**Product brief: glue-laying and inspection robot**

**Who and why**
- A firm rents glue cells to car-part makers, a few months at a time. It needs a six-axis collaborative arm with a head that lays a glue bead and checks it at once.
- Units are moved often, knocked and run by new crews. A damaged joint must be changed on site with hand tools, from few kinds of spares.

**Performance**
- Payload 5 kg besides the head; reach 886.5 mm, shoulder axis to last axis
- 180°/s at every joint
- A full turn each way at every joint but the elbow, which needs 150° each way from straight
- Repeats within 0.1 mm
- At most 32 kg with head, for two people to lift

**Head**
- Sees the bead whichever way the nozzle travels
- At most 250 mm across, cables aside; nothing wider than 30 mm within 75 mm of the nozzle's tip
- Glue at 20 bar; glued-up parts below the head come off with spanners
- Tip survives a 50 N sideways knock

**Safety and environment**
- Factory hall, glue splashes, IP54
- Category 1 stop (IEC 60204-1); holds its load without power; a technician can free any joint without power
- Contact limits of ISO/TS 15066

**Must fit**
- Cell table: four M8 and two 6 mm dowels, all on a 150 mm circle; foot at most 200 mm across
- Tool face ISO 9409-1-50-4-M6, with 24 V, signals and a teaching button beside it
- Cabinet: 48 V through a 15 A fuse, a CAN pair, two stop lines
- Head: separate 24 V and Ethernet from the cell

**Volume, cost, making**
- 500 a year
- Middle price: cost matters, but less than uptime
- Built by a small-series machinery shop. There is money for a few simple tools only, and fitters assemble at benches, without a line.

**Design reasoning**

**What the shoulder must hold**

1. **The worst case is the arm stretched out level.** The payload alone asks 5 × 9.81 × 0.887 = 43.5 N m of J2. With the head, wrists, forearm and upper arm I estimate 138 N m, and 144 in the worst wrist pose. J3 holds about 63 N m and J4 about 16. J1 stands upright and only accelerates.

2. **Two joint sizes, three of each.** J3 could be smaller, but sharing J1's and J2's module leaves two kinds of joint to build. Only wires and a grommet differ. A spare needs its own lead inside, though, so the rental firm must stock five kinds: J1 on its base, J2, J3, J4 or J5, and J6.

**Turning fully without hitting itself**

3. **Links stand beside each other.** A forked elbow or wrist would stop well short of a full turn. Here each joint is a T: output at one end, a port for the next link at the side. The forearm lies 121.5 mm beside the upper arm, so the tubes pass with 121.5 − 44 − 37 = 40.5 mm between them. Links of 408 and 376 mm plus the 102.5 mm wrist offset give the 886.5 mm.

**Torque without backlash**

4. **Strain wave gears, 100:1.** A direct drive with the same air gap (Ø63, 15 kPa shear) would need a motor 1.5 m long for 144 N m. A planetary gear with 3 arcminutes of play would move the tool 0.8 mm, against 0.1 allowed.
   - Large: 1.75 N m × 100 × 0.8 = 140 N m rated, 200 peak.
   - Small: 0.3 × 100 × 0.8 = 24 N m rated, 54 peak.
   - 3,000 rpm / 100 = 30 rpm, or 180°/s.

5. **One crossed roller bearing carries each output.** The large one has rollers on Ø70. By the usual catalogue formula a 290 N m tilt counts as a load of 2 × 290 / 0.07 = 8.3 kN, to be confirmed with its maker. The hollow rotor shaft runs in two 6805 or 6803 bearings.

6. **The output is measured directly.** A 19-bit ring on the cable tube resolves 2π × 886.5 / 2¹⁹ = 0.011 mm at full reach. Two opposed read heads cancel the tube's side play.

**Stopping without breaking the gear**

7. **A pin drops into a three-spoked star, and the star can slip.** A star fixed to the shaft would be simpler. But 12 kg at 0.85 m, moving at 180°/s, carries 43 J, and a gear that bears 369 N m would have to spring by 2 × 43 / 369 = 0.23 rad, or 13°, to absorb that. So the star is clamped between two linings: 223 N × 0.4 × 2 × 16.3 mm = 2.9 N m, or 290 N m at the joint. That is twice the load. In a stop the gear's friction can raise its own load to 290 / 0.8 = 363 N m, too close to 369, so the highest slip torque must be agreed with its maker. Normally the drives brake first and the pin falls into a standing star. Under the cap the pin has a knob, which frees the joint without power.

**Wires that survive full turns**

8. **The arm's wires run through the joints.** Each large joint has a cable tube with a Ø14 bore, and slack takes the twist, in a loop or, at J3, along the forearm: 360° over 400 mm is 900° a metre at J1. The small joints reach about 1,240°. That is tight for the power wires, and the housings have no room for more, so a twist test must prove the wires' life before release, or the housings must grow.

9. **The head's cables run outside.** Its Ø6 data cable can't share the small joints' Ø7 mouth with a Ø4 bundle. Ties and service loops give it the full travel from J3 on; the cell must leave slack for J1 and J2.

**Links and shells at 500 a year**

10. **Housings, elbow and base are sand cast in A356.** The bay for the wire loop is 96 mm wide behind an 82 mm opening, so a straight cutter can't reach it and a die's slide can't leave it. A sand core makes it, with cheap patterns. The bores are then machined.

11. **Arm tubes are drawn 6061**, Ø88 × 4 and Ø74 × 3. At 144 N m the larger sees only 6.8 MPa; its diameter serves stiffness. Flanges are bonded in and clocked by pins. The cast elbow is bonded straight into the forearm with a 45 mm sleeve, as bending is greatest there.

12. **Every joint seam is the same idea.** A spigot sits in a socket with two dowels and radial screws (twelve M4 or eight M3). A rubber band or a sliding collar covers them, so a hex key opens any joint.

13. **Other pieces.** Caps and upper-arm collars are moulded in PC-ABS. Flanges are turned: 7075 at the outputs, where the screw heads press hard, and 6061 elsewhere. Shafts and cable tubes are hardened 420 stainless because seals run on them. Flat brake parts are laser cut.

**Seeing the bead from every side**

14. **Four fixed laser-and-camera pods around the nozzle.** One pod would force J6 to follow every corner. The lasers look straight down 34 mm from the needle; the cameras slant in by 18°. Their axes cross 17 mm above the tip's level, so focus and field must be proved on a real bead. The lasers' class (IEC 60825-1) is still open, and any shielding it asks for must be settled before release. The body is Ø210, and dowels keep it true to the needle.

15. **Stem, nozzle and needle screw together**, with flats below the pods. A 50 N knock on the tip bends the needle's thread relief (Ø4.6, bore 3) with 50 × 48 / 7.83 = 307 MPa. 6061 would yield, so the needle is 7075.

**Bought**
- Motors, gear sets, bearings, seals, solenoids, encoders
- Lasers, cameras, compute module, sockets, cables, fasteners

**Assembly**
1. Mesh gear, output bearing and shaft on the bench, the wave generator last.
2. Shrink the stator into the housing; screw in the gear unit, then fit sliding ring, output flange and rear flange.
3. Fit the brake's clutch, try its slip torque, then fit cable tube, solenoid and drive board.
4. Slide the collars onto the arm tubes, then bond in flanges and elbow.
5. Build upward from the base, threading and clipping wires at each joint.
6. Close the caps and calibrate.
7. Aim and focus the sensor before gluing its windows. Mount the head and tie on its cables.

**Service**
- Cap off: board, plugs and brake knob are in reach.
- Bus unplugged at the next board, band or collar back, screws out: the joint comes off with its lead. At J6 the tool flange comes off first, as the next board is inside it. J1 is the exception: its lead ends in the base's socket, so to change it alone, the plugs at J1's board would have to be taken off the wires. It is therefore stocked on its base, 4.9 + 1.1 = 6 kg, and the two are changed as one. J2 comes off J1 as above, with the arm beyond it, and two people lift these 27.4 − 6 = 21.4 kg away. Then the cabinet's plug and the foot's four M8 screws come out, and the table's dowels place the new base.

**Check against the brief**

| Target | Verdict |
|---|---|
| 5 kg besides the head | Met by calculation for holding, with the load centred at the tool face: the gear's friction helps to hold, so 144 N m ask at most 144 / 100 = 1.44 N m of J2's motor, rated 1.75. Lifting takes 144 / (100 × 0.8) = 1.8 N m. The 200 N m peak moves it, but full-stretch work must be brief or lighter until the motor's heat is tested and the gear's maker allows 144 N m as a lasting load |
| Reach | Met, 886.5 mm |
| Speed | Met, 180°/s a joint; the 720 W supply can't drive all joints at full power together |
| Travel | Met in the joints themselves, ±360°, elbow ±165°. On a table J2 can't use its full turn, as the arm would strike the table, and the controller must keep the head off the arm. Outside cables bend too tightly for full wrist turns in every cycle; such jobs need a dress pack, which isn't drawn yet |
| 0.1 mm repeatability | To be tested |
| 32 kg | Met, 27.4 kg estimated |
| Bead seen in every direction | To be tested |
| Head 250 mm | Met, 216 mm over the dust cap |
| Clear round the tip | Met, 87 mm up to the cap's tether; stem Ø24 |
| Glue at 20 bar | To be tested for leaks |
| Glue parts removable | Met, spanner flats on all three |
| 50 N knock | Met in bending alone, 307 MPa against about 500. Tightening the needle adds a pull in the same relief, so its torque must be worked out to keep the sum below 500 |
| IP54 | To be tested; gaskets, bands and O-rings at the seams |
| Category 1 stop | To be tested. Stopping the loaded J2 in 0.4 s takes 250 N m, above the gear's 200 peak: its maker must allow this, or the stop and the relay's delays must be longer |
| Holds without power | Met by calculation, 290 N m against 144, and 56 against 16 in the small joints; if power fails suddenly, a joint can sink by a little over 1° before a spoke meets its pin |
| Freed without power | Met, three cap screws and a knob; the arm must be propped first, or it drops |
| ISO/TS 15066 | Missed at full speed, as item 7's 43 J are many times what a body may take; at lower speeds to be tested. Contact is sensed from motor current; the pointed needle needs its own risk assessment. A safety scanner must stop the arm before anyone reaches it; teaching needs a safely limited speed, set by contact measurements, and a blunt tip in the needle's place, which must be as long as the needle and packed with every head. This tip isn't drawn yet, and the head's release must wait for it |
| Table pattern, foot | Met, four M8 and two 6 mm dowels on Ø150; foot Ø172 against 200 |
| Tool face, socket, button | Met, four M6 on Ø50; 24 V and six signals in the socket, the button beside it |
| Cabinet and head supplies | Met, 16 A pins behind the 15 A fuse, a CAN pair and two stop lines; the head has its own 24 V, 0.6 A and Ethernet |
| Joint change on site | Met for the tools, with hex keys, and a new cable tie at J5; J1 is changed together with its base. Missed for few kinds of spares: a lead's plugs don't pass the cable tube, so each spare must come with its own lead, and only J4's and J5's are alike. That makes 6 − 1 = 5 kinds. This stays open: the leads need plugs that pass the tube, or the firm must be asked whether five kinds will do. Time to be tested |
| Cost, tooling | Not costed; four casting patterns and five moulds, which must be priced against the money for tools before release |

design.py (build123d, millimetres) builds the pieces and their assembly, and ends with product, the parts list, where each made piece names the folder of its shop programs. Its other words: bodies: what moves as one, the first standing still; joins: how the copies of a body hold; joints: a tree, each at 0 in the pose drawn; stops: copies that meet at the end of a range; couples: gears, screws, belts and cables; order: each copy with the way it comes from, and how far; show: about six seconds of the product at work; stands: false if it is held, hung or bolted down; mounted: what a wall, door or bench holds; yearly: how many are made in a year; spec: the ratings, loads, sizes and flows of such a product; drives: what moves each axis; tools: tool points with their payload; unit: two parts of one bought reducer or screw; harnesses: wires and cables with their ends, holds and runs, cut to length. Part 1 of 4:

FILE: design.py
"""Six-axis collaborative arm, 5 kg and 886.5 mm, with a ring sensor that inspects glue beads."""
from functools import cache
from math import cos, hypot, radians, sin, sqrt, tan

from build123d import *


# ---------------------------------------------------------------- links and pose
SHOULDER_HEIGHT = 122
UPPER_ARM = 408
ELBOW_OFFSET = 121.5
FOREARM = 376
FLANGE_OFFSET = 104
HEADING = -54.5  # of the arm, from +x
LEAN = 12.5  # of the upper arm, back from upright
DROOP = 6  # of the forearm, below level
TOOL_TILT = 1  # J5, from plumb

LEAD_IN, THREAD_RELIEF = 0.5, 2
PLAY = 0.04  # a pilot is this much under its bore
SPIGOT_PLAY = 0.1  # and a link's spigot, which two dowels centre and clock
PRESS = 0.04  # a pressed shaft is this much over its bore
JOURNAL, DOWEL_FIT = 0.01, 0.02  # a bearing's journal is k5; a dowel's holes are this much under and over it
BOND = 0.1  # on the diameter of a bonded seat
PITCH = {2: 0.4, 2.5: 0.45, 3: 0.5, 4: 0.7, 5: 0.8, 6: 1, 8: 1.25, 12: 1}  # M12 is a fine thread
CLEAR = {2: 2.4, 2.5: 2.9, 3: 3.4, 4: 4.5, 5: 5.5, 6: 6.6, 8: 9}
HEAD = {2: (3.8, 1.5), 2.5: (4.5, 2), 3: (5.5, 2.5), 4: (7, 3), 5: (8.5, 4), 6: (10, 5), 8: (13, 6)}  # ISO 4762: head, key
POST_ANGLES = (60, 180, 300)  # standoffs of the cap
BOARD_ANGLES = (82, 198, 340)  # the board has posts of its own, so that a push on the cap doesn't reach the encoder heads
POST_D, POST_PILOT_D, POST_PILOT, STANDOFF_NOTCH = 6, 4, 1.4, 7
WASHER_BORE, WASHER_D, WASHER = 2.7, 6, 0.5  # ISO 7089, as wide as the post under the board
FLANGE_ANGLES = (35, 145, 215, 325)  # screws of the rear flange
BRAKE_ANGLE = 255
BRAKE_VOLTS, BRAKE_OHMS = 12, 72  # the coil of a brake's solenoid
LEAD_ANGLE = 105  # where the motor's leads come up
BOARD = 1.6
LINING, READ_HEAD, READ_GAP, BUSH, REAR_PILOT, LEAD_HOLE = 0.5, 1.5, 0.5, 6, 1.8, 7
STAR_SPOKES, SPOKE_ROUND, BRAKE_SHIM, PIN_LIFT, PIN_PLAY = 3, 2, 0.5, 0.7, 0.06
CASE_FLANGE, CASE_PILOT, CASE_PLAY, FRONT_HUB, CHANNEL_FOOT, BAY_ROUND = 3, 2, 0.5, 4.5, 3, 5
MOUTH_BUSH, MOUTH_LIP = 5, 2  # in the cable tube's open end
BUSH_PLAY = 0.08  # on the cable tube, once the bush is pressed in
SEAL_RAMP = 1.5  # length of the lead-in that a seal's lip rides up
ROTOR_WALL = 3  # of a rotor's hub and web
KNOB_GAP = 4  # for the fingertips, under the knob of a brake's pin that has fallen in
OUTPUT_READ_ANGLE, MOTOR_READ_ANGLE = 135, 180
WELL_D = 6.5
CLIP_PEG, CLIP_PEG_AT = 2.8, 3.4  # of the wire clip, from the notch's edge
CLAMP_W, CLAMP_STRIP = 6, 0.6  # the bus wires' P-clips in base and tool flange
GROMMET_HOLE, GROMMET_LIP = 12, 0.7  # in the middle of a drive board
SCALLOP_ROUND, SLIDING_RING, SHIM = 2.5, 3, 0.3
BAND_LIP, BAND_SQUEEZE = 2.2, 0.3
GASKET, GASKET_FITTED, SEAM_GASKET, SEAM_GAP = 2, 1.35, 0.8, 0.5
O_RING, O_GROOVE, O_GROOVE_DEPTH = 2, 2.5, 1.55


def stacked(s):
    """Works out the heights of a joint's pieces from its sizes."""
    s.band = s.front - s.output
    s.link_screw_at = s.band / 2
    s.front_bearing = s.hub_top - s.bearing_width
    s.rear_shim = s.rear_bearing + s.bearing_width
    s.socket_floor = s.output + s.spigot + SEAM_GAP
    s.pilot_end = s.roller_front + s.pilot
    s.tube_front = s.socket_floor - s.nut - 1
    s.tube_thread = s.socket_floor + THREAD_RELIEF
    s.roller_seat = s.roller_front + s.roller_screw + 0.5
    s.gear_front = s.gear_back - s.gear_width
    s.case_seat = s.roller_back + CASE_FLANGE
    s.case_pilot_d = s.roller_circle + 8
    s.ring_back = s.gear_back - s.gear_pilot
    s.gear_seat = s.ring_back + s.front_rim
    s.gear_room = s.gear_seat + s.gear_screw + 0.5
    s.seal_z = s.gear_back + 0.2
    s.stack_back = s.stack_front + s.stack
    s.star_z = s.deck + 0.5 + s.star + LINING
    s.plate_z = s.star_z + s.star + LINING
    s.spring_top = s.plate_z + s.plate + s.spring_fitted
    s.clip_z = s.spring_top + BRAKE_SHIM
    s.catch_z = s.star_z + s.star + PIN_LIFT
    s.coil_z = s.catch_z + s.star + 0.8
    s.stroke = s.star + 1
    s.foot_at = s.stator_d / 2 + 3.5
    s.board_z = s.deck + s.post
    s.ring_top = s.board_z - READ_HEAD - READ_GAP
    s.shaft_end = s.ring_top - s.ring - 0.5
    s.ring_screw_z = (s.clip_z + s.clip + s.shaft_end) / 2
    s.board_top = s.board_z + BOARD
    s.well = s.deck + s.standoff
    return s


# A joint has its axis along z, the cap at +z, the output at -z, and the port for the other link at +x.
@stacked
class Large:
    """J1 to J3."""
    name, d, port_d = "Large", 120, 116
    port, output, front, crown = 70, -70.5, -63, 80
    seam, slant = 47, 15  # where the cap's seam crosses the axis, and its angle
    blend, crotch = 20, 4
    cap_wall, cap_chamfer, bead = 2.5, 5, 5
    spigot_d, spigot_bore, spigot = 98, 82, 8
    link_screw, link_screws, link_screw_length, link_seat, scallop = 4, 12, 10, 52, 12.5
    link_dowel, link_dowel_length, link_dowel_angles = 4, 10, (0, 150)  # a link goes on one way only
    rim_d, web_d, web, pilot_d, pilot, mouth_d, ring_seat_d = 112.5, 103, -55, 32, 3.5, 108, 115  # output flange
    hollow, hollow_chamfer, channel, channel_width = 50, 19, 46, 26  # cable way in the port
    bay_width, bay_height, bay_z, bay_from, bay_to = 96, 62, 11, 47.5, 64  # oval room for the bus's slack loop
    chamber_d, floor = 110, 30  # under the cap
    roller_bore, roller_circle, roller_d, roller_front, roller_back = 20, 70, 106, -52, -36
    roller_pcd, roller_screw, roller_screws, roller_screw_length = 96, 4, 12, 25
    out_pcd, out_screw, out_screws, out_screw_length, dowel, dowel_length = 52, 6, 8, 20, 5, 16
    cup_d, cup_boss_d, cup_bore, cup_boss, cup_pilot = 62, 40, 20, 5, 2.5
    cup_dowel, cup_dowel_length, cup_dowel_pcd = 4, 10, 34
    cup_pcd, cup_screw, cup_screws, cup_screw_length, clamp = 30, 6, 8, 16, 2
    gear_d, gear_back, gear_width, gear_pilot_d, gear_pilot, front_rim = 85, -2, 10, 67, 2, 4.5
    gear_pcd, gear_screw, gear_screws, gear_screw_length = 75, 4, 16, 20
    seal_d, inner_seal_d, seal_width = 32, 27, 4
    bearing, shaft_d, race_d, shoulder_d, bearing_d, bearing_width = "6805", 25, 28.8, 33, 37, 7
    hub_top, stack_front, rotor_seat, rear_bearing, deck = 10, 9, 13, 30, 39
    # The rated 1.75 N m ask 15 kPa of the air gap, which a shut motor gives without end
    stator_d, stator_bore, stack, turns, yoke, groove_bore = 85, 64, 19, 3.5, 5, 52
    rotor_bore, collar_d, nose_d, shaft_bore = 30, 28, 24, 20.5
    tube_d, tube_seat, tube_bore, bush_d, mouth_bore = 19, 18, 14, 21, 12.5
    tube_pitch, nut_flats, nut = 1, 24, 4
    rear_d, rear_pcd, post_pcd, board_pcd, lead_at = 104, 96, 97, 94, 34
    star_d, star_root, star, spoke, pin_d, catch_d, pin_at = 49, 41, 2, 3, 4, 9, 27
    lining_d, plate, flats = 40, 1.2, 24
    # The star slips at 2.9 N m, 290 at the joint: twice the weight on J2, and under the 369 that the gear bears in a stop
    spring_d, spring_strip, spring_free, spring_fitted, spring_force = 39.6, 0.6, 1.55, 0.8, 223
    clip_groove, clip = 23.9, 1.2  # DIN 471
    inner_ring_d, outer_ring_d, ring, ring_screw = 29, 40, 3, 2.5  # encoders
    coil, coil_height = 12, 20  # brake solenoid
    board_d, post, standoff, clip_angle, bundle = 104, 19.5, 33, 205, 5.8
    size, motor, rated, peak = 25, "1.75 N m 9.8 A 550 W", 140, 200
    grams = dict(stator=390, rotor=200, ring=200, cup=80, cam=160, outer=530, inner=440, coil=20, pin=7)


@stacked
class Small:
    """J4 to J6."""
    name, d, port_d = "Small", 80, 77
    port, output, front, crown = 46, -56.5, -50, 57
    seam, slant = 30, 18
    blend, crotch = 13, 2.5
    cap_wall, cap_chamfer, bead = 2, 3, 4
    spigot_d, spigot_bore, spigot = 62, 50, 7
    link_screw, link_screws, link_screw_length, link_seat, scallop = 3, 8, 8, 33.5, 11
    link_dowel, link_dowel_length, link_dowel_angles = 3, 8, (0, 135)
    rim_d, web_d, web, pilot_d, pilot, mouth_d, ring_seat_d = 74, 66.5, -44, 20, 2.5, 73, 76
    hollow, hollow_chamfer, channel, channel_width = 35, 3, 28.5, 18
    bay_width, bay_height, bay_z, bay_from, bay_to = 66, 52, 7, 30, 42
    chamber_d, floor = 72, 15.5
    roller_bore, roller_circle, roller_d, roller_front, roller_back = 13, 46, 72, -43, -32
    roller_pcd, roller_screw, roller_screws, roller_screw_length = 66, 3, 8, 16
    out_pcd, out_screw, out_screws, out_screw_length, dowel, dowel_length = 34, 4, 6, 12, 3, 10
    cup_d, cup_boss_d, cup_bore, cup_boss, cup_pilot = 43, 27, 13, 3.5, 1.5
    cup_dowel, cup_dowel_length, cup_dowel_pcd = 2, 8, 23
    cup_pcd, cup_screw, cup_screws, cup_screw_length, clamp = 20, 4, 8, 10, 1.5
    gear_d, gear_back, gear_width, gear_pilot_d, gear_pilot, front_rim = 60, -8, 6.5, 48, 1.5, 4.5
    gear_pcd, gear_screw, gear_screws, gear_screw_length = 54, 3, 12, 16
    seal_d, inner_seal_d, seal_width = 22, 18, 3
    bearing, shaft_d, race_d, shoulder_d, bearing_d, bearing_width = "6803", 17, 19.9, 23, 26, 5
    hub_top, stack_front, rotor_seat, rear_bearing, deck = 1, 2.5, 5.5, 17, 23.5
    # The rated 0.3 N m ask 14 kPa of the air gap
    stator_d, stator_bore, stack, turns, yoke, groove_bore = 50, 36, 11, 3.5, 4, 30
    rotor_bore, collar_d, nose_d, shaft_bore = 21, 19.5, 16, 13
    tube_d, tube_seat, tube_bore, bush_d, mouth_bore = 12, 11, 8, 14, 7
    tube_pitch, nut_flats, nut = 0.75, 14, 3
    rear_d, rear_pcd, post_pcd, board_pcd, lead_at = 69, 60, 62, 60, 22
    star_d, star_root, star, spoke, pin_d, catch_d, pin_at = 32, 26.5, 1.5, 2, 3, 7, 18
    lining_d, plate, flats = 26, 0.8, 16.2
    # The star slips at 0.56 N m, 56 at the joint: over three times the weight on J4, and under the gear's 143
    spring_d, spring_strip, spring_free, spring_fitted, spring_force = 25.7, 0.35, 0.9, 0.45, 65
    clip_groove, clip = 16.2, 1  # DIN 471
    inner_ring_d, outer_ring_d, ring, ring_screw = 20, 26, 2, 2
    coil, coil_height = 9, 16
    board_d, post, standoff, clip_angle, bundle = 69, 15.5, 27, 180, 4
    size, motor, rated, peak = 17, "0.3 N m 2.2 A 100 W", 24, 54
    grams = dict(stator=92, rotor=47, ring=70, cup=28, cam=60, outer=165, inner=125, coil=9, pin=3)


# base
FOOT_D, FOOT, NECK_D, STEP_D, STEP = 172, 20, 118, 128, 5
BASE_TOP = SHOULDER_HEIGHT + Large.output
BASE_PCD, BASE_BOLT, BASE_DOWEL, BASE_SINK_D, BASE_SINK = 150, 8, 6, 15, 8
BASE_ROOM_D, BASE_ROOM, BASE_CLAMP_AT, BASE_CLAMP_ANGLE = 102, 44, 46, 90
BASE_CEILING = BASE_ROOM + 2
SOLE_D, SOLE, SOLE_RECESS, SOLE_PCD, SOLE_SEAL_D = 126, 1.5, 5, 118, 106
INLET_ANGLE, INLET_Z, INLET_FACE, INLET_SPOT = 150, 37, 57, 23
PANEL_THREAD = (16, 1.5)  # M16 x 1.5 panel sockets
# arm tubes: diameter, wall, length of the collar, length of the bonded sleeve (wall and sleeve
TUBES = {Large: (88, 4, 28, 35), Small: (74, 3, 10, 30)}
ELBOW_SEAM = -(ELBOW_OFFSET + Large.output)
ELBOW_END, ELBOW_WALL = 62, 6
ELBOW_SLEEVE, ELBOW_BORE = 45, 57  # bonded straight into the forearm's tube: 1.5 MPa in the glue when J3's brake slips
ZERO_MARK_D, ZERO_MARK, ZERO_MARK_AT = 3.5, 0.8, 4  # a drilled spot beside J3's band, in line with the forearm
TUBE_LENGTH = {Large: UPPER_ARM - 2 * (Large.port + TUBES[Large][2]), Small: FOREARM - ELBOW_END - Small.port - 2 * TUBES[Small][2]}
TUBE_PIN, TUBE_PIN_LENGTH, TUBE_PIN_ANGLES = 4, 8, {Large: 180, Small: 0}  # they clock the flanges while the glue sets
COLLAR_SCREWS = {Large: (180, 3.5), Small: (135, 5)}  # angle and height
COLLAR_SLIT, COLLAR_SLIT_ANGLE = 1.5, 143  # the seam across the forearm's collars
# tool flange: its face is z = 0; ISO 9409-1-50-4-M6
TOOL_D, TOOL_TOP = 78, FLANGE_OFFSET + Small.output
ISO_SPIGOT_D, ISO_SPIGOT, ISO_RECESS_D, ISO_RECESS, ISO_PCD, ISO_SCREW, ISO_THREAD, ISO_DOWEL = 63, 6.5, 31.5, 6.2, 50, 6, 8, 6
TOOL_FLOOR, TOOL_BOARD_D, TOOL_BOARD_PCD, TOOL_SPACER = 14, 48, 39, 3
TOOL_BOARD_ANGLES = (20, 110, 200, 290)
TOOL_FLAT, TOOL_SPOT, TOOL_THREAD = 37.5, 16, (10, 1)
TOOL_PORTS = {"socket": (270, 23), "button": (0, 26)}  # angle, height
# inspection head, from the flange's face
ADAPTER_D, ADAPTER, ADAPTER_SKIRT, STALK_D, STALK_END = 77, 7.5, 6, 38, -50
STALK_PCD, STALK_ANGLES, STALK_SINK, ADAPTER_SINK_D, ADAPTER_SINK = 27, (30, 150, 270), 8, 11, 2
MOUNT_W, MOUNT_FRONT, MOUNT_BACK, MOUNT, MOUNT_ROUND, HUB_D, HUB_TOP = 90, -40, 60, 8, 6, 52, -45
MOUNT_SCREWS = [(x, y) for x in (-37, 37) for y in (-30, 50)]
MOUNT_DOWEL, MOUNT_DOWEL_LENGTH, MOUNT_DOWEL_OUT, MOUNT_DOWELS = 4, 10, 4, [(-37, 10), (37, 10)]  # they keep the sensor true to the needle
GLUE_Z = -56  # the glue's inlet, M6, for the hose from the cell's dosing valve
SENSOR_D, SENSOR_TOP, SENSOR_SPLIT, SENSOR_BOTTOM, SENSOR_ROUND = 210, -74, -84, -125, 14
SENSOR_WALL, SENSOR_FLOOR, SENSOR_BORE, SENSOR_HUB_D, SENSOR_PILOT_D, SENSOR_PILOT = 4, 4, 27, 38, 32, 4
LID_SEAL_D = SENSOR_D - 2 * SENSOR_WALL
SENSOR_LEDGE = 5.5  # in the corner of floor and wall
SENSOR_DOWEL, SENSOR_DOWEL_LENGTH, SENSOR_DOWEL_OUT = 3, 8, 3  # two place each pod, and one clocks the body on the lid's pilot
LUG_AT, LUG_ANGLE, LUG_SPAN, LUG_ROUND = 98.5, 135, 14, 10  # on the body's wall, for that one
SENSOR_POST_PCD, SENSOR_POST_ANGLES, SENSOR_LOW_POST, SENSOR_BOARD_D = 180, (15, 90, 165, 270), 10, 190
SENSOR_BOARD = 2
SENSOR_BOARD_Z = SENSOR_BOTTOM + SENSOR_FLOOR + SENSOR_LOW_POST
MODULE_AT, MODULE_L, MODULE_W, MODULE, MODULE_CHIP, THERMAL_PAD = (41, 46), 55, 40, 5, 15, 6  # Compute Module 4, under the board
MODULE_SOCKETS = [(2.5, 16.96), (2.5, -16.96)]  # as the module has them
MODULE_STACK, MODULE_BOARD, MODULE_HOLES = 1.5, 1.2, [(x, y) for x in (-24, 24) for y in (-16.5, 16.5)]
MODULE_SCREWS = [(MODULE_AT[0] + x, MODULE_AT[1] + y) for x, y in MODULE_HOLES[1:]]  # the first hole lies under the board's opening
DF40_SOCKET, DF40_PLUG, DF40_FLOOR = (22.6, 3), (21.5, 1.8), 0.4  # Hirose DF40, 100 pins
NUT_FLATS, NUT = 5, 2  # ISO 4032 M2.5
SENSOR_HIGH_POST = SENSOR_SPLIT - SENSOR_BOARD_Z - SENSOR_BOARD
DECK_STEP, DECK_Y, DECK_X, DECK_FRONT_X, DECK_ROUND, LID_SINK, LID_CHAMFER = 7, -8, 68, 46, 5, 3, 1.5
DECK_BREAK, DECK_RIM_ANGLE, DECK_RIM_SPAN = 0.5, 33, 48  # the decks' edges are broken, along the rim as far as the cutter clears the step
POD_IN, POD_OUT, POD_W, POD_H, POD_SLANT = 22, 90, 40, 33, 18
POD_SCREWS, POD_DOWELS = [(48, -13), (48, 13)], [(28, -13), (81, 13)]
LASER_AT, LASER_D, LASER, CAMERA_AT, CAMERA_D, CAMERA, WINDOW = 34, 12, 28, 71, 20, 24, 2
OPTIC_SCREW_Z, OPTIC_FLAT, LASER_WAY_D, CAMERA_WAY_D = -16, 0.8, 9, 14
DATA_AT, POWER_AT, LAMPS = (-27, -60), (36, -62), [(-9, -58), (7, -58)]
POWER_FLANGE, POWER_HOLES, POWER_BORE, LAMP_D, LAMP_PITCH = 28, 22, 17, 6, 0.5
PLUG_D, PLUG_TOP, RELIEF, RELIEF_BEND, DATA_PLUG_TOP = 22, 78, 46, 20, 53  # above the lid
BOOT_D, BOOT_END, BOOT_OUT = 7.5, (-28, -20, 100), (-0.25, -1, 0.55)  # the data plug's stiff tail, which sets the cable in an S
DUST_CAP_AT, DUST_CAP_D, DUST_CAP, TETHER, CAP_LOOP_D, ROPE = (9, -91, SENSOR_TOP + 30), 26, 14, 122, 40, 1.4
STEM_D, STEM_END, STEM_BORE, STEM_THREAD, NOZZLE_D, NOZZLE_END, NEEDLE_D, NEEDLE_BORE, TIP = 24, -170, 7.5, 15, 18, -210, 8, 3, -256
NEEDLE_THREAD = 11  # PTFE paste seals the threads in the glue's way, so that they come apart for cleaning
STEM_FLATS, STEM_FLAT, NEEDLE_FLATS, NEEDLE_FLAT = 19, 10, 7, 6  # for spanners: across, and length
THICK_CABLE, THIN_CABLE, BOTH_CABLES, TIE_WIDTH, TIE = 6, 3.5, 9, 2.5, 1


# ---------------------------------------------------------------- sketches and patterns
def corners(points):
    """An outline of (r, z) points; a third number is the chamfer of that corner."""
    out = []
    for before, here, after in zip(points[-1:] + points[:-1], points, points[1:] + points[:1]):
        if len(here) == 2:
            out.append(here)
            continue
        for other in (before, after):
            share = here[2] / hypot(other[0] - here[0], other[1] - here[1])
            out.append((here[0] + (other[0] - here[0]) * share, here[1] + (other[1] - here[1]) * share))
    return out


def section(points, plane=Plane.XZ):
    """The half section of a turned piece."""
    with BuildSketch(plane) as sketch:
        with BuildLine():
            Polyline(*corners(points), close=True)
        make_face()
    return sketch.sketch


def polar(r, angle, *z):
    return (r * cos(radians(angle)), r * sin(radians(angle)), *z)


def circle_of(count):
    """The angles of a screw circle, half a pitch off the x axis."""
    return [(k + 0.5) * 360 / count for k in range(count)]


def rod(d, z0, z1, at=((0, 0),), plane=Plane.XY, mode=Mode.ADD):
    with BuildSketch(plane.offset(z0)) as sketch:
        with Locations(*at):
            Circle(d / 2)
    extrude(sketch.sketch, z1 - z0, mode=mode)


def bore(d, z0, z1, at=((0, 0),), plane=Plane.XY):
    rod(d, z0, z1, at, plane, Mode.SUBTRACT)


def on_circle(pcd, angles):
    return [polar(pcd / 2, a) for a in (circle_of(angles) if isinstance(angles, int) else angles)]


def radial(angle, z):
    """A plane through the z axis that looks outward at this angle."""
    return Plane((0, 0, z), x_dir=(0, 0, 1), z_dir=polar(1, angle, 0))


def link_planes(s, face):
    """One plane for each radial screw of a link; face lies in the seam and looks along the spigot."""
    return [Plane(face.location * radial(a, s.link_screw_at).location) for a in circle_of(s.link_screws)]


def seam_plane(s, lift=0):
    return Plane((0, 0, s.seam), x_dir=(cos(radians(s.slant)), 0, sin(radians(s.slant))),
                 z_dir=(-sin(radians(s.slant)), 0, cos(radians(s.slant)))).offset(lift)


def port_plane(x):
    return Plane((x, 0, 0), x_dir=(0, 0, 1), z_dir=(1, 0, 0))


# ---------------------------------------------------------------- outer bodies
def blend_section(s, angle):
    """A cut through the leaf-shaped blend between barrel and port, at this angle round the port."""
    c, up = cos(radians(angle)), sin(radians(angle))
    r, p = s.d / 2 - 0.2, s.port_d / 2 - 0.2
    leg = s.crotch * abs(up) + s.blend * abs(c) * sin(radians(2 * angle)) ** 2
    x = sqrt(r ** 2 - (p * c) ** 2)
    rise = 0.85 * leg / hypot(1, p * c * c / x)
    back = sqrt(r ** 2 - ((p + rise) * c) ** 2)
    with BuildSketch(Plane((0, 0, 0), x_dir=(1, 0, 0), z_dir=(0, -up, c))) as sketch:
        with BuildLine():
            Bezier((x + leg, p), (x, p), (back, p + rise))
            Polyline((back, p + rise), (back - 2, p - 3), (x + leg, p))
        make_face()
    return sketch.sketch


@cache
def housing_body(s, stock=0):
    """Barrel and port; stock lengthens the three ends of the casting."""
    with BuildPart() as part:
        rod(s.d, s.front - stock, s.crown)
        rod(s.port_d, 0, s.port + stock, plane=port_plane(0))
        split(bisect_by=seam_plane(s, stock), keep=Keep.BOTTOM)
        for side in (0, 180):
            loft([blend_section(s, side + angle) for angle in range(6, 175, 12)])
    return part.part


@cache
def cap_body(s):
    """The cap's outside: a drafted cup with a chamfered crown, and a bead along the slanted rim."""
    r, low = s.d / 2, s.seam - s.d / 2 * tan(radians(s.slant)) - 2
    draft = (s.crown - low) * tan(radians(1))
    with BuildPart() as part:
        revolve(section([(0, low), (r + 1.2, low), (r + 1.2 - draft, s.crown), (0, s.crown)]), Axis.Z)
        split(bisect_by=seam_plane(s, s.bead), keep=Keep.BOTTOM)
        revolve(section([(0, low), (r, low), (r - draft, s.crown, s.cap_chamfer), (0, s.crown)]), Axis.Z)
        fillet(part.edges().filter_by(GeomType.CIRCLE).filter_by_position(Axis.Z, s.crown - s.cap_chamfer - 0.1, s.crown), s.cap_wall)
        split(bisect_by=seam_plane(s, GASKET_FITTED), keep=Keep.TOP)
    return part.part


def elbow_sections(wall=0):
    """Circles that fan round the inner corner, from J3's seam to the forearm's."""
    out = []
    for angle in range(0, 91, 15):
        c, up = cos(radians(angle)), sin(radians(angle))
        inner, outer = (Vector(ELBOW_END - (ELBOW_END - side * Large.port_d / 2) * c, 0,
                               ELBOW_SEAM - (ELBOW_SEAM + side * Small.port_d / 2) * up) for side in (1, -1))
        across = (inner - outer).normalized()
        with BuildSketch(Plane((inner + outer) / 2, x_dir=across, z_dir=across.cross(Vector(0, 1, 0)))) as sketch:
            Circle((inner - outer).length / 2 - wall)
        out.append(sketch.sketch)
    return out


def deck_outline(side):
    """The lid's lowered deck, left or right of the sockets."""
    far = SENSOR_D / 2 + 5
    return [(side * DECK_X, DECK_Y), (side * DECK_FRONT_X, -far), (side * far, -far), (side * far, DECK_Y)][::side]


# ---------------------------------------------------------------- where the joints stand
UP = Vector(0, 0, 1)
AHEAD = Vector(polar(1, HEADING, 0))
ASIDE = AHEAD.cross(UP)
ALONG_UPPER = UP * cos(radians(LEAN)) - AHEAD * sin(radians(LEAN))
ALONG_FORE = AHEAD * cos(radians(DROOP)) - UP * sin(radians(DROOP))
TOOL_UP = UP * cos(radians(TOOL_TILT)) - ASIDE * sin(radians(TOOL_TILT))
C1 = UP * SHOULDER_HEIGHT
C2 = C1 + ASIDE * (Large.port - Large.output)
C3 = C2 + ALONG_UPPER * UPPER_ARM
C_ELBOW = C3 - ASIDE * ELBOW_OFFSET
C4 = C_ELBOW + ALONG_FORE * FOREARM
C5 = C4 + ASIDE * (Small.port - Small.output)
C6 = C5 + AHEAD * (Small.port - Small.output)


def frame(origin, x, z):
    return Plane(origin, x_dir=x, z_dir=z).location


SIZES = [Large] * 3 + [Small] * 3
JOINTS = [frame(C1, ASIDE, UP), frame(C2, ALONG_UPPER, ASIDE), frame(C3, -ALONG_UPPER, ASIDE),
          frame(C4, -ALONG_FORE, -ASIDE), frame(C5, -ASIDE, -AHEAD), frame(C6, -AHEAD, TOOL_UP)]
ELBOW = frame(C_ELBOW, ALONG_FORE, -ASIDE)
WRIST = frame(C5, AHEAD, UP)
TOOL = JOINTS[5] * Pos(0, 0, -FLANGE_OFFSET) * Rot(0, 0, 180 - HEADING)
# The output side of each joint is clocked to the link that it is screwed to.
OUTPUTS = [frame(C1, (1, 0, 0), UP), frame(C2, UP, ASIDE), frame(C3, ALONG_FORE, ASIDE),
           frame(C4, -AHEAD, -ASIDE), frame(C5, TOOL_UP, -AHEAD), TOOL * Pos(0, 0, FLANGE_OFFSET)]


# ---------------------------------------------------------------- holes
def tap_depth(size, engaged):
    return engaged + 1.6 * PITCH[size]


def drill_depth(size, tapped_depth):
    return tapped_depth + 2 * PITCH[size]


def tap_drill(size, pitch=None):
    return round(size - (pitch or PITCH[size]) - 0.001, 2 if size < 3 else 1)


def under(z):
    """A face that looks down."""
    return Plane((0, 0, z), x_dir=(1, 0, 0), z_dir=(0, 0, -1))


def tapped(size, z, depth, at=((0, 0),), plane=Plane.XY):
    """Blind tapped holes from z; the sign of depth gives their way."""
    way = 1 if depth > 0 else -1
    bore(size, z, z + depth, at, plane)
    bore(tap_drill(size), z, z + way * drill_depth(size, abs(depth)), at, plane)


def pointed(d, depth, mouths):
    """Blind holes that end in the drill's point; each plane lies in a mouth and looks out of it."""
    hole = turned([(0, -depth - 0.3 * d), (d / 2, -depth), (d / 2, 1), (0, 1)])
    add([mouth.location * hole for mouth in mouths], mode=Mode.SUBTRACT)


def reamed(d, z, depth, at):
    """Blind dowel holes from z, drilled 1 deeper; the sign of depth gives their way."""
    bore(d, z, z + depth, at)
    bore(round(d - 0.2, 1), z, z + depth + (1 if depth > 0 else -1), at)


def link_dowels(s):
    return on_circle((s.spigot_d + s.spigot_bore) / 2, s.link_dowel_angles)


def dowel_mouths(s, face, side=1):
    """In a spigot's end, or in the floor of its socket."""
    return [Plane(face.from_local_coords((*at, s.spigot + SEAM_GAP * (side < 0))), z_dir=face.z_dir * side) for at in link_dowels(s)]


def flats(across, z0, z1):
    """Two flats that look along y."""
    with BuildSketch(Plane.XY.offset(z0)) as sketch:
        with Locations((0, across), (0, -across)):
            Rectangle(2 * across, across)
    extrude(sketch.sketch, z1 - z0, mode=Mode.SUBTRACT)


def o_ring_groove(bore_d, z):
    """In a face at z that looks down."""
    revolve(section(ring_points(bore_d, bore_d + 2 * O_GROOVE, z, z + O_GROOVE_DEPTH)), Axis.Z, mode=Mode.SUBTRACT)


def radial_bores(d, r0, r1, planes):
    with BuildSketch(*[plane.offset(r0) for plane in planes]) as sketch:
        Circle(d / 2)
    extrude(sketch.sketch, r1 - r0, mode=Mode.SUBTRACT)


def spigot_holes(s, face):
    radial_bores(s.link_screw, s.spigot_bore / 2 - 1, s.spigot_d / 2 + 1, link_planes(s, face))
    pointed(s.link_dowel - DOWEL_FIT, s.link_dowel_length / 2, dowel_mouths(s, face))


def socket_holes(s, face):
    radial_bores(s.link_screw + 0.2, s.spigot_d / 2 - 1, s.rim_d / 2, link_planes(s, face))
    with BuildSketch(face) as seats:
        with PolarLocations(s.link_seat, s.link_screws, 180 / s.link_screws):
            RectangleRounded(10, s.scallop, SCALLOP_ROUND, align=(Align.MIN, Align.CENTER))
    extrude(seats.sketch, s.band, mode=Mode.SUBTRACT)


def spigot_points(s, z):
    """A link's spigot on the seam at z, from its root over its tip to its bore."""
    r = (s.spigot_d - SPIGOT_PLAY) / 2
    return [(r, z), (r, z + s.spigot, LEAD_IN), (s.spigot_bore / 2, z + s.spigot)]


def ring_points(bore_d, d, z0, z1, *edge):
    return [(bore_d / 2, z0, *edge), (d / 2, z0, *edge), (d / 2, z1, *edge), (bore_d / 2, z1, *edge)]


def turned(points):
    with BuildPart() as part:
        revolve(section(points), Axis.Z)
    return part.part


def turned_by(angle, points):
    return [(x * cos(radians(angle)) - y * sin(radians(angle)), x * sin(radians(angle)) + y * cos(radians(angle))) for x, y in points]


# ---------------------------------------------------------------- joint: made pieces
def housing_bores(s):
    """From the mouth to the chamber: sliding ring, output bearing, gear unit, stator."""
    ring = s.ring_seat_d / 2
    return [(0, s.front), (ring + LEAD_IN, s.front), (ring, s.front + LEAD_IN), (ring, s.front + SLIDING_RING),
            (s.mouth_d / 2, s.front + SLIDING_RING), (s.mouth_d / 2, s.case_seat), (s.gear_d / 2, s.case_seat, LEAD_IN), (s.gear_d / 2, s.gear_room),
            (s.stator_d / 2 - 1, s.gear_room), (s.stator_d / 2 - 1, s.stack_front), (s.stator_d / 2, s.stack_front),
            (s.stator_d / 2, s.floor, LEAD_IN), (s.chamber_d / 2, s.floor), (s.chamber_d / 2, s.crown), (0, s.crown)]


def housing_taps(s):
    """Size, face, depth and places of the holes for gear unit and rear flange."""
    return [(s.roller_screw, s.case_seat, tap_depth(s.roller_screw, s.roller_seat + s.roller_screw_length - s.case_seat), on_circle(s.roller_pcd, s.roller_screws)),
            (3, s.floor, -tap_depth(3, 16 - s.deck + s.floor), on_circle(s.rear_pcd, FLANGE_ANGLES))]


@cache
def housing_cored(s, past=0):
    """What stays as cast inside: the port's hollow, its bay and the wires' channel."""
    with BuildPart() as part:
        with BuildSketch(port_plane(s.bay_from)) as oval:
            with Locations((s.bay_z, 0)):
                Ellipse(s.bay_height / 2, s.bay_width / 2)
        extrude(amount=s.bay_to - s.bay_from)
        fillet(part.edges().filter_by(GeomType.ELLIPSE), BAY_ROUND)
        bore(2 * s.hollow - 1, s.front, CHANNEL_FOOT)
        with BuildSketch(port_plane(s.bay_from + BAY_ROUND)):  # a window to the chamber, where the wall would run out too thin to cast
            add(oval.sketch_local)
            with Locations((s.floor + 2, 0)):
                Rectangle(s.bay_height, s.bay_width * 2 / 3, align=(Align.MIN, Align.CENTER), mode=Mode.INTERSECT)
        extrude(amount=-2 * BAY_ROUND)
        end = s.port + s.spigot + past
        revolve(section([(s.hollow, 0), (end, 0), (end, s.spigot_bore / 2), (s.hollow, s.spigot_bore / 2, s.hollow_chamfer)]), Axis.X)
        with BuildSketch(Plane.XY.offset(CHANNEL_FOOT)):
            with Locations((s.channel, 0)):
                RectangleRounded(s.port - s.channel, s.channel_width, 4, align=(Align.MIN, Align.CENTER))
        extrude(amount=s.spigot_bore / 2 - 3 - CHANNEL_FOOT)
    return part.part


def make_housing(s):
    with BuildPart() as part:
        add(housing_body(s))
        revolve(section([(p[1], p[0], *p[2:]) for p in [*spigot_points(s, s.port)[:2], (0, s.port + s.spigot), (0, s.port)]]), Axis.X)
        revolve(section(housing_bores(s)), Axis.Z, mode=Mode.SUBTRACT)
        add(housing_cored(s), mode=Mode.SUBTRACT)
        for holes in housing_taps(s):
            tapped(*holes)
        spigot_holes(s, port_plane(s.port))
    return part.part


@cache
def cap_room(s):
    """The cap's inside, less the three screw bosses."""
    r, low, top = s.d / 2 - s.cap_wall, s.seam - s.d / 2 * tan(radians(s.slant)) - 2, s.crown - s.cap_wall
    with BuildPart() as part:
        revolve(section([(0, low), (r, low), (r - (top - low) * tan(radians(1)), top, s.cap_chamfer - s.cap_wall / 2), (0, top)]), Axis.Z)
        fillet(part.edges().filter_by(GeomType.CIRCLE).filter_by_position(Axis.Z, top - s.cap_chamfer, top), s.cap_wall / 2)
        with Locations(*[(*at, s.well) for at in on_circle(s.post_pcd, POST_ANGLES)]):
            Cone(WELL_D / 2 + 1.5, WELL_D / 2 + 1.7, s.crown - s.well, align=(Align.CENTER, Align.CENTER, Align.MIN), mode=Mode.SUBTRACT)
    return part.part


@cache
def cap_wells(s):
    seat = s.well + s.cap_wall
    well = turned([(0, s.well), (CLEAR[3] / 2, s.well), (CLEAR[3] / 2 + 0.05, seat), (WELL_D / 2, seat), (WELL_D / 2 + 0.15, s.crown + 1), (0, s.crown + 1)])
    return [Pos(*at) * well for at in on_circle(s.post_pcd, POST_ANGLES)]


def make_cap(s):
    with BuildPart() as part:
        add(cap_body(s))
        add(cap_room(s), mode=Mode.SUBTRACT)
        add(cap_wells(s), mode=Mode.SUBTRACT)
    return part.part


def gasket_axes(s):
    """Half axes of the gasket's outer and inner edge."""
    return [(r / cos(radians(s.slant)), r) for r in (s.d / 2 + 0.3, s.d / 2 - 3.2)]


def make_cap_gasket(s):
    outer, inner = gasket_axes(s)
    with BuildPart() as part:
        with BuildSketch():
            Ellipse(*outer)
            Ellipse(*inner, mode=Mode.SUBTRACT)
        extrude(amount=GASKET)
    return part.part


def output_flange_points(s):
    nose = s.pilot_end
    return [(s.spigot_d / 2, s.output, LEAD_IN), (s.rim_d / 2, s.output), (s.rim_d / 2, s.front - 0.5), (s.web_d / 2, s.front - 0.5),
            (s.web_d / 2, s.web, LEAD_IN), (s.roller_circle / 2 - 2, s.web), (s.roller_circle / 2 - 2, s.roller_front),
            ((s.pilot_d - PLAY) / 2, s.roller_front), ((s.pilot_d - PLAY) / 2, nose, LEAD_IN), (s.tube_d / 2, nose), (s.tube_seat / 2, nose - SEAL_RAMP),
            (s.tube_seat / 2, s.socket_floor, 0.3), (s.spigot_d / 2, s.socket_floor)]


def make_output_flange(s):
    with BuildPart() as part:
        revolve(section(output_flange_points(s)), Axis.Z)
        bore(CLEAR[s.out_screw], s.socket_floor, s.roller_front, on_circle(s.out_pcd, s.out_screws))
        bore(s.dowel + DOWEL_FIT, s.socket_floor, s.roller_front, on_circle(s.out_pcd, [0]))
        bore(s.link_dowel + DOWEL_FIT, s.socket_floor, s.web, link_dowels(s))
        socket_holes(s, Plane.XY.offset(s.output))
    return part.part


def gear_case_points(s):
    """It joins output bearing and toothed ring into a unit, which is meshed and tried on the bench."""
    r, inner, recess = (s.gear_d - CASE_PLAY) / 2, s.gear_pilot_d / 2, s.roller_back + CASE_PILOT + 0.3
    return [(s.case_pilot_d / 2, s.roller_back, 0.3), (s.roller_d / 2, s.roller_back), (s.roller_d / 2, s.case_seat), (r, s.case_seat),
            (r, s.gear_front, 0.3), (inner, s.gear_front, 0.3), (inner, recess), (s.case_pilot_d / 2, recess)]


def gear_tap_depth(s):
    return tap_depth(s.gear_screw, s.gear_front - s.gear_seat + s.gear_screw_length)


def make_gear_case(s):
    with BuildPart() as part:
        revolve(section(gear_case_points(s)), Axis.Z)
        bore(CLEAR[s.roller_screw], s.roller_back, s.case_seat, on_circle(s.roller_pcd, s.roller_screws))
        tapped(s.gear_screw, s.gear_front, -gear_tap_depth(s), on_circle(s.gear_pcd, s.gear_screws))
    return part.part


def front_flange_points(s):
    """Centred on the toothed ring, it carries the shaft's seal and front bearing."""
    r, pilot, hub = (s.gear_d - CASE_PLAY) / 2, s.gear_pilot_d / 2, s.bearing_d / 2 + FRONT_HUB
    return [(s.seal_d / 2, s.seal_z, LEAD_IN), (pilot, s.seal_z), (pilot, s.ring_back, 0.3), (r, s.ring_back, 0.3), (r, s.gear_seat, 0.3), (hub, s.gear_seat),
            (hub, s.hub_top, LEAD_IN), (s.bearing_d / 2, s.hub_top, LEAD_IN), (s.bearing_d / 2, s.front_bearing), (s.seal_d / 2, s.front_bearing)]


def make_front_flange(s):
    with BuildPart() as part:
        revolve(section(front_flange_points(s)), Axis.Z)
        bore(CLEAR[s.gear_screw], s.ring_back, s.gear_seat, on_circle(s.gear_pcd, s.gear_screws))
    return part.part


def cable_tube_points(s, stock=0):
    """Its nut draws its cone into the output flange; the output's encoder ring sits against the shoulder at its other end."""
    seat, track, ring = (s.tube_seat - DOWEL_FIT) / 2, s.tube_d / 2 + stock, (s.tube_seat + DOWEL_FIT) / 2 + stock
    return [(s.tube_bore / 2, s.tube_front, 0.6), (seat, s.tube_front, 0.6), (seat, s.pilot_end - SEAL_RAMP), (track, s.pilot_end + 3 * stock),
            (track, s.ring_top - s.ring), (ring, s.ring_top - s.ring), (ring, s.ring_top, 0.3 + stock), (s.tube_bore / 2, s.ring_top, 0.6)]


def tube_relief(s):
    """Diameter, start and end of the groove behind the cable tube's thread."""
    return s.tube_seat - 1.4 * s.tube_pitch, s.socket_floor, s.tube_thread


def make_cable_tube(s):
    d, z0, z1 = tube_relief(s)
    with BuildPart() as part:
        revolve(section(cable_tube_points(s)), Axis.Z)
        revolve(section(ring_points(d, s.tube_d, z0, z1)), Axis.Z, mode=Mode.SUBTRACT)
    return part.part


def rotor_shaft_points(s, stock=0):
    """stock: what is left on the journals and in the bush's seat for grinding."""
    nose, journal, seat = (s.nose_d + PRESS) / 2 + stock, (s.shaft_d + JOURNAL) / 2 + stock, (s.rotor_bore - BOND) / 2
    return [(s.shaft_bore / 2, s.gear_front, 0.2), (nose - LEAD_IN - stock, s.gear_front), (nose, s.gear_front + SEAL_RAMP + 3 * stock),
            (nose, s.front_bearing - 1), (journal, s.front_bearing),
            (journal, s.hub_top), (s.collar_d / 2, s.hub_top), (s.collar_d / 2, s.rotor_seat - 2, 0.6), (s.rotor_bore / 2 + 1.5, s.rotor_seat - 2),
            (s.rotor_bore / 2 + 1.5, s.rotor_seat), (seat, s.rotor_seat, 0.6), (seat, s.stack_back), (s.collar_d / 2, s.stack_back + 1),
            (s.collar_d / 2, s.rear_bearing), (journal, s.rear_bearing), (journal, s.shaft_end, LEAD_IN + stock),
            (s.bush_d / 2 - stock, s.shaft_end, 0.3 + stock), (s.bush_d / 2 - stock, s.shaft_end - BUSH), (s.shaft_bore / 2, s.shaft_end - BUSH)]


def make_rotor_shaft(s):
    with BuildPart() as part:
        revolve(section(rotor_shaft_points(s)), Axis.Z)
        revolve(section(ring_points(s.clip_groove, s.shaft_d + 1, s.clip_z - 0.1, s.clip_z + s.clip)), Axis.Z, mode=Mode.SUBTRACT)
        flats(s.flats, s.plate_z - LINING, s.shaft_end)
    return part.part


def rear_flange_points(s):
    low, seat, fit = s.floor - REAR_PILOT, s.rear_shim + SHIM, s.bearing_d / 2 - 0.005  # M7
    return [(s.stator_d / 2 - 1.5, low), ((s.stator_d - PLAY) / 2, low, 0.3), ((s.stator_d - PLAY) / 2, s.floor), (s.rear_d / 2, s.floor, LEAD_IN),
            (s.rear_d / 2, s.deck, LEAD_IN), (s.shoulder_d / 2, s.deck), (s.shoulder_d / 2, seat), (fit, seat),
            (fit, s.rear_bearing - 0.5, LEAD_IN), (s.stator_d / 2 - 1.5, s.rear_bearing - 0.5)]


def winding_room(s):
    """Bore, diameter and roof of the groove over the stator's end turns."""
    return s.groove_bore, s.stator_d - 3, s.stack_back + s.turns + 1


def solenoid_screws(s):
    return turned_by(BRAKE_ANGLE, [(s.foot_at, -4), (s.foot_at, 4)])


def board_posts(s):
    return on_circle(s.board_pcd, BOARD_ANGLES)


def wire_notch(s):
    """Centre and diameter of the notch over the channel."""
    return (s.channel - 1 + s.channel_width / 2, 0), s.channel_width


def by_notch(s, off):
    """A point this far outside the notch's edge, where the wires are clipped to the board."""
    (x, y), d = wire_notch(s)
    dx, dy = polar(d / 2 + off, s.clip_angle)
    return x + dx, y + dy


def make_rear_flange(s):
    inner, outer, roof = winding_room(s)
    notch, notch_d = wire_notch(s)
    with BuildPart() as part:
        revolve(section(rear_flange_points(s)), Axis.Z)
        revolve(section(ring_points(inner, outer, s.floor - REAR_PILOT, roof)), Axis.Z, mode=Mode.SUBTRACT)
        bore(notch_d, s.floor, s.deck, [notch])
        bore(LEAD_HOLE, s.floor - REAR_PILOT, s.deck, [polar(s.lead_at, LEAD_ANGLE)])
        bore(s.pin_d, s.floor - REAR_PILOT, s.deck, [polar(s.pin_at, BRAKE_ANGLE)])
        bore(CLEAR[3], s.floor, s.deck, on_circle(s.rear_pcd, FLANGE_ANGLES))
        bore(3, s.floor, s.deck, on_circle(s.post_pcd, POST_ANGLES))
        bore(2.5, s.floor, s.deck, solenoid_screws(s) + board_posts(s))
        bore(POST_PILOT_D, s.deck - BOARD, s.deck, board_posts(s))
    return part.part


def make_cup_clamp(s):
    with BuildPart() as part:
        rod(s.cup_boss_d, 0, s.clamp)
        bore(s.cup_bore, 0, s.clamp)
        bore(CLEAR[s.cup_screw], 0, s.clamp, on_circle(s.cup_pcd, s.cup_screws))
    return part.part


def make_brake_star(s):
    """Three narrow spokes leave the pin 93 or more of every 120 degrees: 5.2 ms at full speed, where it needs 4.3 at most to enter the star's whole thickness."""
    root, tip = s.star_root / 2, s.star_d / 2
    with BuildPart() as part:
        with BuildSketch() as sketch:
            Circle(root)
            with PolarLocations(tip, STAR_SPOKES, BRAKE_ANGLE + 180 / STAR_SPOKES):
                Rectangle(tip - root + 1, s.spoke, align=(Align.MAX, Align.CENTER))
            Circle(tip, mode=Mode.INTERSECT)
            fillet([v for v in sketch.vertices() if hypot(v.X, v.Y) < root + 0.1 and abs(v.Y) > 0.1], SPOKE_ROUND)
            Circle(s.shaft_d / 2 + 0.1, mode=Mode.SUBTRACT)
        extrude(amount=s.star)
    return part.part


def friction_ring_points(s):
    """Pressed on behind the rear bearing; its flange carries the brake's lower lining."""
    inner, neck, top = (s.shaft_d + JOURNAL - PRESS) / 2, s.deck + 0.5, s.star_z - LINING
    return [(inner, s.rear_shim, 0.3), (s.race_d / 2, s.rear_shim), (s.race_d / 2, neck), (s.lining_d / 2, neck), (s.lining_d / 2, top), (inner, top)]


def make_friction_ring(s):
    return turned(friction_ring_points(s))


def make_pressure_plate(s):
    """Turns with the shaft, on its flats, and presses the upper lining on the star."""
    with BuildPart() as part:
        with BuildSketch() as hole:
            Circle(s.shaft_d / 2 + 0.1)
            Rectangle(s.lining_d, s.flats + 0.2, mode=Mode.INTERSECT)
        rod(s.lining_d, 0, s.plate)
        extrude(hole.sketch, s.plate, mode=Mode.SUBTRACT)
    return part.part


def board_post_points(s):
    """One pilot stands in the rear flange, and the other centres the board."""
    inner, pilot = 2.7 / 2, (POST_PILOT_D - PLAY) / 2
    return [(inner, -POST_PILOT), (pilot, -POST_PILOT, 0.3), (pilot, 0), (POST_D / 2, 0), (POST_D / 2, s.post), (pilot, s.post),
            (pilot, s.post + POST_PILOT, 0.3), (inner, s.post + POST_PILOT)]


def make_board_post(s):
    return turned(board_post_points(s))


def sliding_ring_points(s):
    inner, outer = (s.web_d + 0.2) / 2, (s.ring_seat_d + 2 * PRESS) / 2
    return [(inner, s.front), (outer, s.front), (outer, s.front + SLIDING_RING), (inner, s.front + SLIDING_RING)]

def make_sliding_ring(s):
    return turned(sliding_ring_points(s))


def band_points(s):
    """As moulded: 0.6 smaller than the rim that it is stretched over. Its foot seals on the link's shoulder, and its lip on the sliding ring."""
    inner, outer, foot, root, tip = s.rim_d / 2 - 0.3, s.d / 2 - 0.5, s.output - BAND_SQUEEZE, s.front - BAND_LIP, s.front + BAND_SQUEEZE
    return [(inner, foot), (outer, foot, 1), (outer, s.front - 0.5, 0.5), (inner + 1.85, s.front - 0.5), (inner + 1.8, root), (inner + 1, root),
            (inner + 1, tip, 0.35), (inner, tip, 0.35)]


def make_band(s):
    return turned(band_points(s))


def make_drive_board(s):
    notch, notch_d = wire_notch(s)
    with BuildPart() as part:
        with BuildSketch():
            Circle(s.board_d / 2)
            Circle(GROMMET_HOLE / 2, mode=Mode.SUBTRACT)
            with Locations(notch):
                Circle(notch_d / 2, mode=Mode.SUBTRACT)
            with Locations(Rot(0, 0, LEAD_ANGLE) * Pos(s.lead_at + 20, 0)):
                SlotCenterToCenter(40, LEAD_HOLE, mode=Mode.SUBTRACT)
            with Locations(Rot(0, 0, BRAKE_ANGLE) * Pos(s.pin_at, 0)):
                RectangleRounded(s.coil + 2, s.coil + 2, 1, mode=Mode.SUBTRACT)
            with Locations(*[Rot(0, 0, angle) * Pos(s.post_pcd / 2 + 5, 0) for angle in POST_ANGLES]):
                SlotCenterToCenter(10, STANDOFF_NOTCH, mode=Mode.SUBTRACT)
            with Locations(*board_posts(s)):
                Circle(POST_PILOT_D / 2, mode=Mode.SUBTRACT)
            with Locations(by_notch(s, CLIP_PEG_AT)):
                Circle(CLIP_PEG / 2, mode=Mode.SUBTRACT)
        extrude(amount=BOARD)
    return part.part


# ---------------------------------------------------------------- joint: bought pieces
@cache
def make_screw(size, length):
    """ISO 4762."""
    head, key = HEAD[size]
    with BuildPart() as part:
        revolve(section([(0, -length), (size / 2, -length, 0.12 * size), (size / 2, 0), (head / 2, 0), (head / 2, size, 0.1 * size), (0, size)]), Axis.Z)
        with BuildSketch(Plane.XY.offset(size)):
            RegularPolygon(key / 2, 6, major_radius=False)
        extrude(amount=-0.55 * size, mode=Mode.SUBTRACT)
    return part.part


def make_set_screw(size, length):
    """ISO 4026."""
    with BuildPart() as part:
        revolve(section([(0, -length), (size / 2, -length, 0.15 * size), (size / 2, 0), (0, 0)]), Axis.Z)
        with BuildSketch():
            RegularPolygon(size / 4, 6, major_radius=False)
        extrude(amount=-size / 2, mode=Mode.SUBTRACT)
    return part.part


def make_collar_screw():
    """ISO 7380 M2.5 x 6."""
    with BuildPart() as part:
        revolve(section([(0, -6), (1.25, -6, 0.3), (1.25, 0), (2.35, 0), (2.35, 0.3), (1.9, 0.9), (1, 1.4), (0, 1.4)]), Axis.Z)
        with BuildSketch(Plane.XY.offset(1.4)):
            RegularPolygon(0.75, 6, major_radius=False)
        extrude(amount=-1, mode=Mode.SUBTRACT)
    return part.part


def make_dowel(d, length):
    return turned([(0, 0), (d / 2, 0, 0.3), (d / 2, length, 0.3), (0, length)])


def make_washer():
    return turned(ring_points(WASHER_BORE, WASHER_D, 0, WASHER))


def make_o_ring(bore_d):
    with BuildPart() as part:
        Torus((bore_d + O_RING) / 2, O_RING / 2)
    return part.part


def make_nut(size, across, height):
    with BuildPart() as part:
        with BuildSketch():
            RegularPolygon(across / 2, 6, major_radius=False)
            Circle(size / 2, mode=Mode.SUBTRACT)
        extrude(amount=height)
    return part.part


def make_standoff(length, stud=6):
    with BuildPart() as part:
        with BuildSketch():
            RegularPolygon(2.5, 6, major_radius=False)
        extrude(amount=length)
        rod(3, -stud, 0)
        bore(3, length - 7.5, length)
    return part.part


def raceway(s, gap):
    """The rollers' square, stood on its corner."""
    r, middle, half = s.roller_circle / 2 + gap, (s.roller_front + s.roller_back) / 2, (s.roller_back - s.roller_front) / 4
    return [(r, s.roller_front), (r, middle - half), (r + half, middle), (r, middle + half), (r, s.roller_back)]


def make_roller_outer(s):
    rebate, pilot = s.roller_pcd / 2 - HEAD[s.roller_screw][0] / 2 - 0.5, s.roller_back + CASE_PILOT
    with BuildPart() as part:
        revolve(section([*raceway(s, 0.05), (s.roller_circle / 2 + 2, s.roller_back), (s.roller_circle / 2 + 2, pilot),
                         ((s.case_pilot_d - DOWEL_FIT) / 2, pilot, 0.3), ((s.case_pilot_d - DOWEL_FIT) / 2, s.roller_back), (s.roller_d / 2, s.roller_back),
                         (s.roller_d / 2, s.roller_seat), (rebate, s.roller_seat), (rebate, s.roller_front)]), Axis.Z)
        bore(CLEAR[s.roller_screw], s.roller_seat, s.roller_back, on_circle(s.roller_pcd, s.roller_screws))
    return part.part


def roller_threads(s):
    """Size, mouth, end and places of the inner ring's tapped holes."""
    return [(s.out_screw, s.roller_front, s.socket_floor + s.out_screw_length + 2, on_circle(s.out_pcd, s.out_screws)),
            (s.cup_screw, s.roller_back, s.roller_back + s.cup_boss + s.clamp - s.cup_screw_length - 1.5, on_circle(s.cup_pcd, s.cup_screws))]


def cup_dowels(s):
    """Between the cup's screws; they take the shock of a brake stop."""
    return on_circle(s.cup_dowel_pcd, (0, 180))


def cup_dowel_z(s):
    return s.roller_back + s.cup_boss - 0.5 - s.cup_dowel_length


def make_roller_inner(s):
    """One recess centres the output flange, and the other (H6) the flexspline's boss."""
    recess, seat, rim = s.pilot_end + 0.5, (s.cup_boss_d + JOURNAL) / 2, s.roller_back + s.cup_pilot
    with BuildPart() as part:
        revolve(section([(s.pilot_d / 2, s.roller_front, LEAD_IN), *raceway(s, 0),
                         (seat + 3, s.roller_back), (seat + 3, rim), (seat, rim, 0.3), (seat, s.roller_back),
                         (s.roller_bore / 2, s.roller_back), (s.roller_bore / 2, recess), (s.pilot_d / 2, recess)]), Axis.Z)
        for holes in roller_threads(s):
            bore(*holes)
        bore(s.dowel - DOWEL_FIT, s.roller_front, s.socket_floor + s.dowel_length, on_circle(s.out_pcd, [0]))
        bore(s.cup_dowel - DOWEL_FIT, cup_dowel_z(s), s.roller_back, cup_dowels(s))
    return part.part


def make_circular_spline(s):
    """Its rim centres the gear unit in the housing, and its two pilots centre gear case and front flange."""
    with BuildPart() as part:
        revolve(section(ring_points(s.cup_d + 0.2, s.gear_d - PLAY, s.gear_front, s.ring_back, 0.4)), Axis.Z)
        revolve(section(ring_points(s.cup_d + 0.2, s.gear_pilot_d - DOWEL_FIT, s.gear_front - s.gear_pilot, s.gear_back, 0.3)), Axis.Z)
        bore(CLEAR[s.gear_screw], s.gear_front, s.gear_back, on_circle(s.gear_pcd, s.gear_screws))
    return part.part


def make_flexspline(s):
    r, top, wall = s.cup_d / 2, s.roller_back + s.cup_boss, 0.6
    with BuildPart() as part:
        revolve(section([(s.cup_bore / 2, s.roller_back), (s.cup_boss_d / 2, s.roller_back), (s.cup_boss_d / 2, top - wall), (r, top - wall, 1),
                         (r, s.gear_back - 1), (r - wall, s.gear_back - 1), (r - wall, top, 0.7), (s.cup_bore / 2, top)]), Axis.Z)
        bore(CLEAR[s.cup_screw], s.roller_back, top, on_circle(s.cup_pcd, s.cup_screws))
        bore(s.cup_dowel + DOWEL_FIT, s.roller_back, top, cup_dowels(s))
    return part.part


def make_wave_generator(s):
    """It stops on the shaft's end, and its hub holds the inner seal."""
    r, hub, floor = s.cup_d / 2 - 0.65, s.inner_seal_d / 2 + 2, s.gear_front - 1
    return turned([(s.inner_seal_d / 2, floor - s.seal_width, 0.3), (hub, floor - s.seal_width, LEAD_IN), (hub, s.gear_front), (r, s.gear_front, LEAD_IN),
                   (r, s.gear_back - 1, LEAD_IN), (s.nose_d / 2, s.gear_back - 1, 0.3), (s.nose_d / 2, s.gear_front), (s.shaft_bore / 2, s.gear_front),
                   (s.shaft_bore / 2, floor), (s.inner_seal_d / 2, floor)])


def make_seal(shaft_d, d, width):
    """Its open side, at z = 0, faces the grease. Its lip is drawn 0.15 into the shaft, and its rubber jacket 0.1 into the seat."""
    r = shaft_d / 2 - 0.15
    return turned([(r, 0.5), (r + 0.8, 0.5), (r + 1.5, width - 1), (d / 2 - 1, width - 1), (d / 2 - 1, 0),
                   (d / 2 + 0.1, 0), (d / 2 + 0.1, width, 0.3), (r + 0.7, width), (r, 1)])


def bearing_ring(s, seat_d, race_d, tip_d):
    width, deep = s.bearing_width, (race_d - tip_d) / 2
    return turned([(seat_d / 2, 0, 0.3), (race_d / 2, 0), (race_d / 2, width / 2 - deep), (tip_d / 2, width / 2), (race_d / 2, width / 2 + deep),
                   (race_d / 2, width), (seat_d / 2, width, 0.3)])


def make_bearing_inner(s):
    return bearing_ring(s, s.shaft_d, s.race_d, s.race_d - 1)


def make_bearing_outer(s):
    return bearing_ring(s, s.bearing_d, s.race_d + 0.4, s.race_d - 0.9)


def make_stator(s):
    with BuildPart() as part:
        revolve(section(ring_points(s.stator_bore, s.stator_d + 2 * PRESS, s.stack_front, s.stack_back, 0.3)), Axis.Z)
        revolve(section(ring_points(s.stator_bore + 2, s.stator_d - 4, s.stack_front - s.turns, s.stack_back + s.turns, 0.8)), Axis.Z)
    return part.part


def make_rotor(s):
    """Hub, web, and the yoke with its magnets, which reaches forward over the shaft's shoulder."""
    d = s.stator_bore - 1
    with BuildPart() as part:
        revolve(section(ring_points(d - 2 * s.yoke, d, s.stack_front, s.stack_back)), Axis.Z)
        rod(d - s.yoke, s.rotor_seat, s.rotor_seat + ROTOR_WALL)
        rod(s.rotor_bore + 2 * ROTOR_WALL, s.rotor_seat, s.stack_back)
        bore(s.rotor_bore, s.rotor_seat, s.stack_back)
        chamfer(part.edges().filter_by(GeomType.CIRCLE).group_by(SortBy.RADIUS)[0], 0.8)
    return part.part


def make_bush(s):
    """As sold: pressing it in closes its bore by the interference."""
    inner, outer = (s.tube_d + BUSH_PLAY + PRESS) / 2, (s.bush_d + PRESS) / 2
    return turned([(inner, s.shaft_end - BUSH), (outer, s.shaft_end - BUSH, 0.3), (outer, s.shaft_end), (inner, s.shaft_end, 0.3)])


def make_mouth_bush(s):
    """The bus bends off over its rounded lip, clear of the tube's steel."""
    inner, seat, lip = s.mouth_bore / 2, s.tube_bore / 2 + PRESS, s.tube_front - MOUTH_LIP
    with BuildPart() as part:
        revolve(section([(inner, lip), (s.tube_d / 2, lip, LEAD_IN), (s.tube_d / 2, s.tube_front), (seat, s.tube_front),
                         (seat, s.tube_front + MOUTH_BUSH, 0.3), (inner, s.tube_front + MOUTH_BUSH)]), Axis.Z)
        fillet(part.edges().filter_by(GeomType.CIRCLE).group_by(Axis.Z)[0].sort_by(SortBy.RADIUS)[0], MOUTH_LIP - 0.1)
    return part.part


def make_disc_spring(s):
    """Its cone is 1.6 times its strip, so that it works on the flat of its curve: 0.1 of wear on each lining costs a tenth of its force at most.
    Its inner edge bears on the shim under the circlip; its rim is drawn 0.15 into the pressure plate."""
    inner, outer, low = s.shaft_d / 2 + 0.2, s.spring_d / 2, s.spring_top - s.spring_fitted - 0.15
    return turned([(inner, s.spring_top - s.spring_strip), (outer, low), (outer, low + s.spring_strip), (inner, s.spring_top)])


def make_brake_shim(s):
    """Picked for each joint from the gauged stack, it sets the spring's height; the slip is then tried with a torque wrench."""
    return turned(ring_points(s.shaft_d + 0.1, s.shaft_d + 7, s.spring_top, s.clip_z))
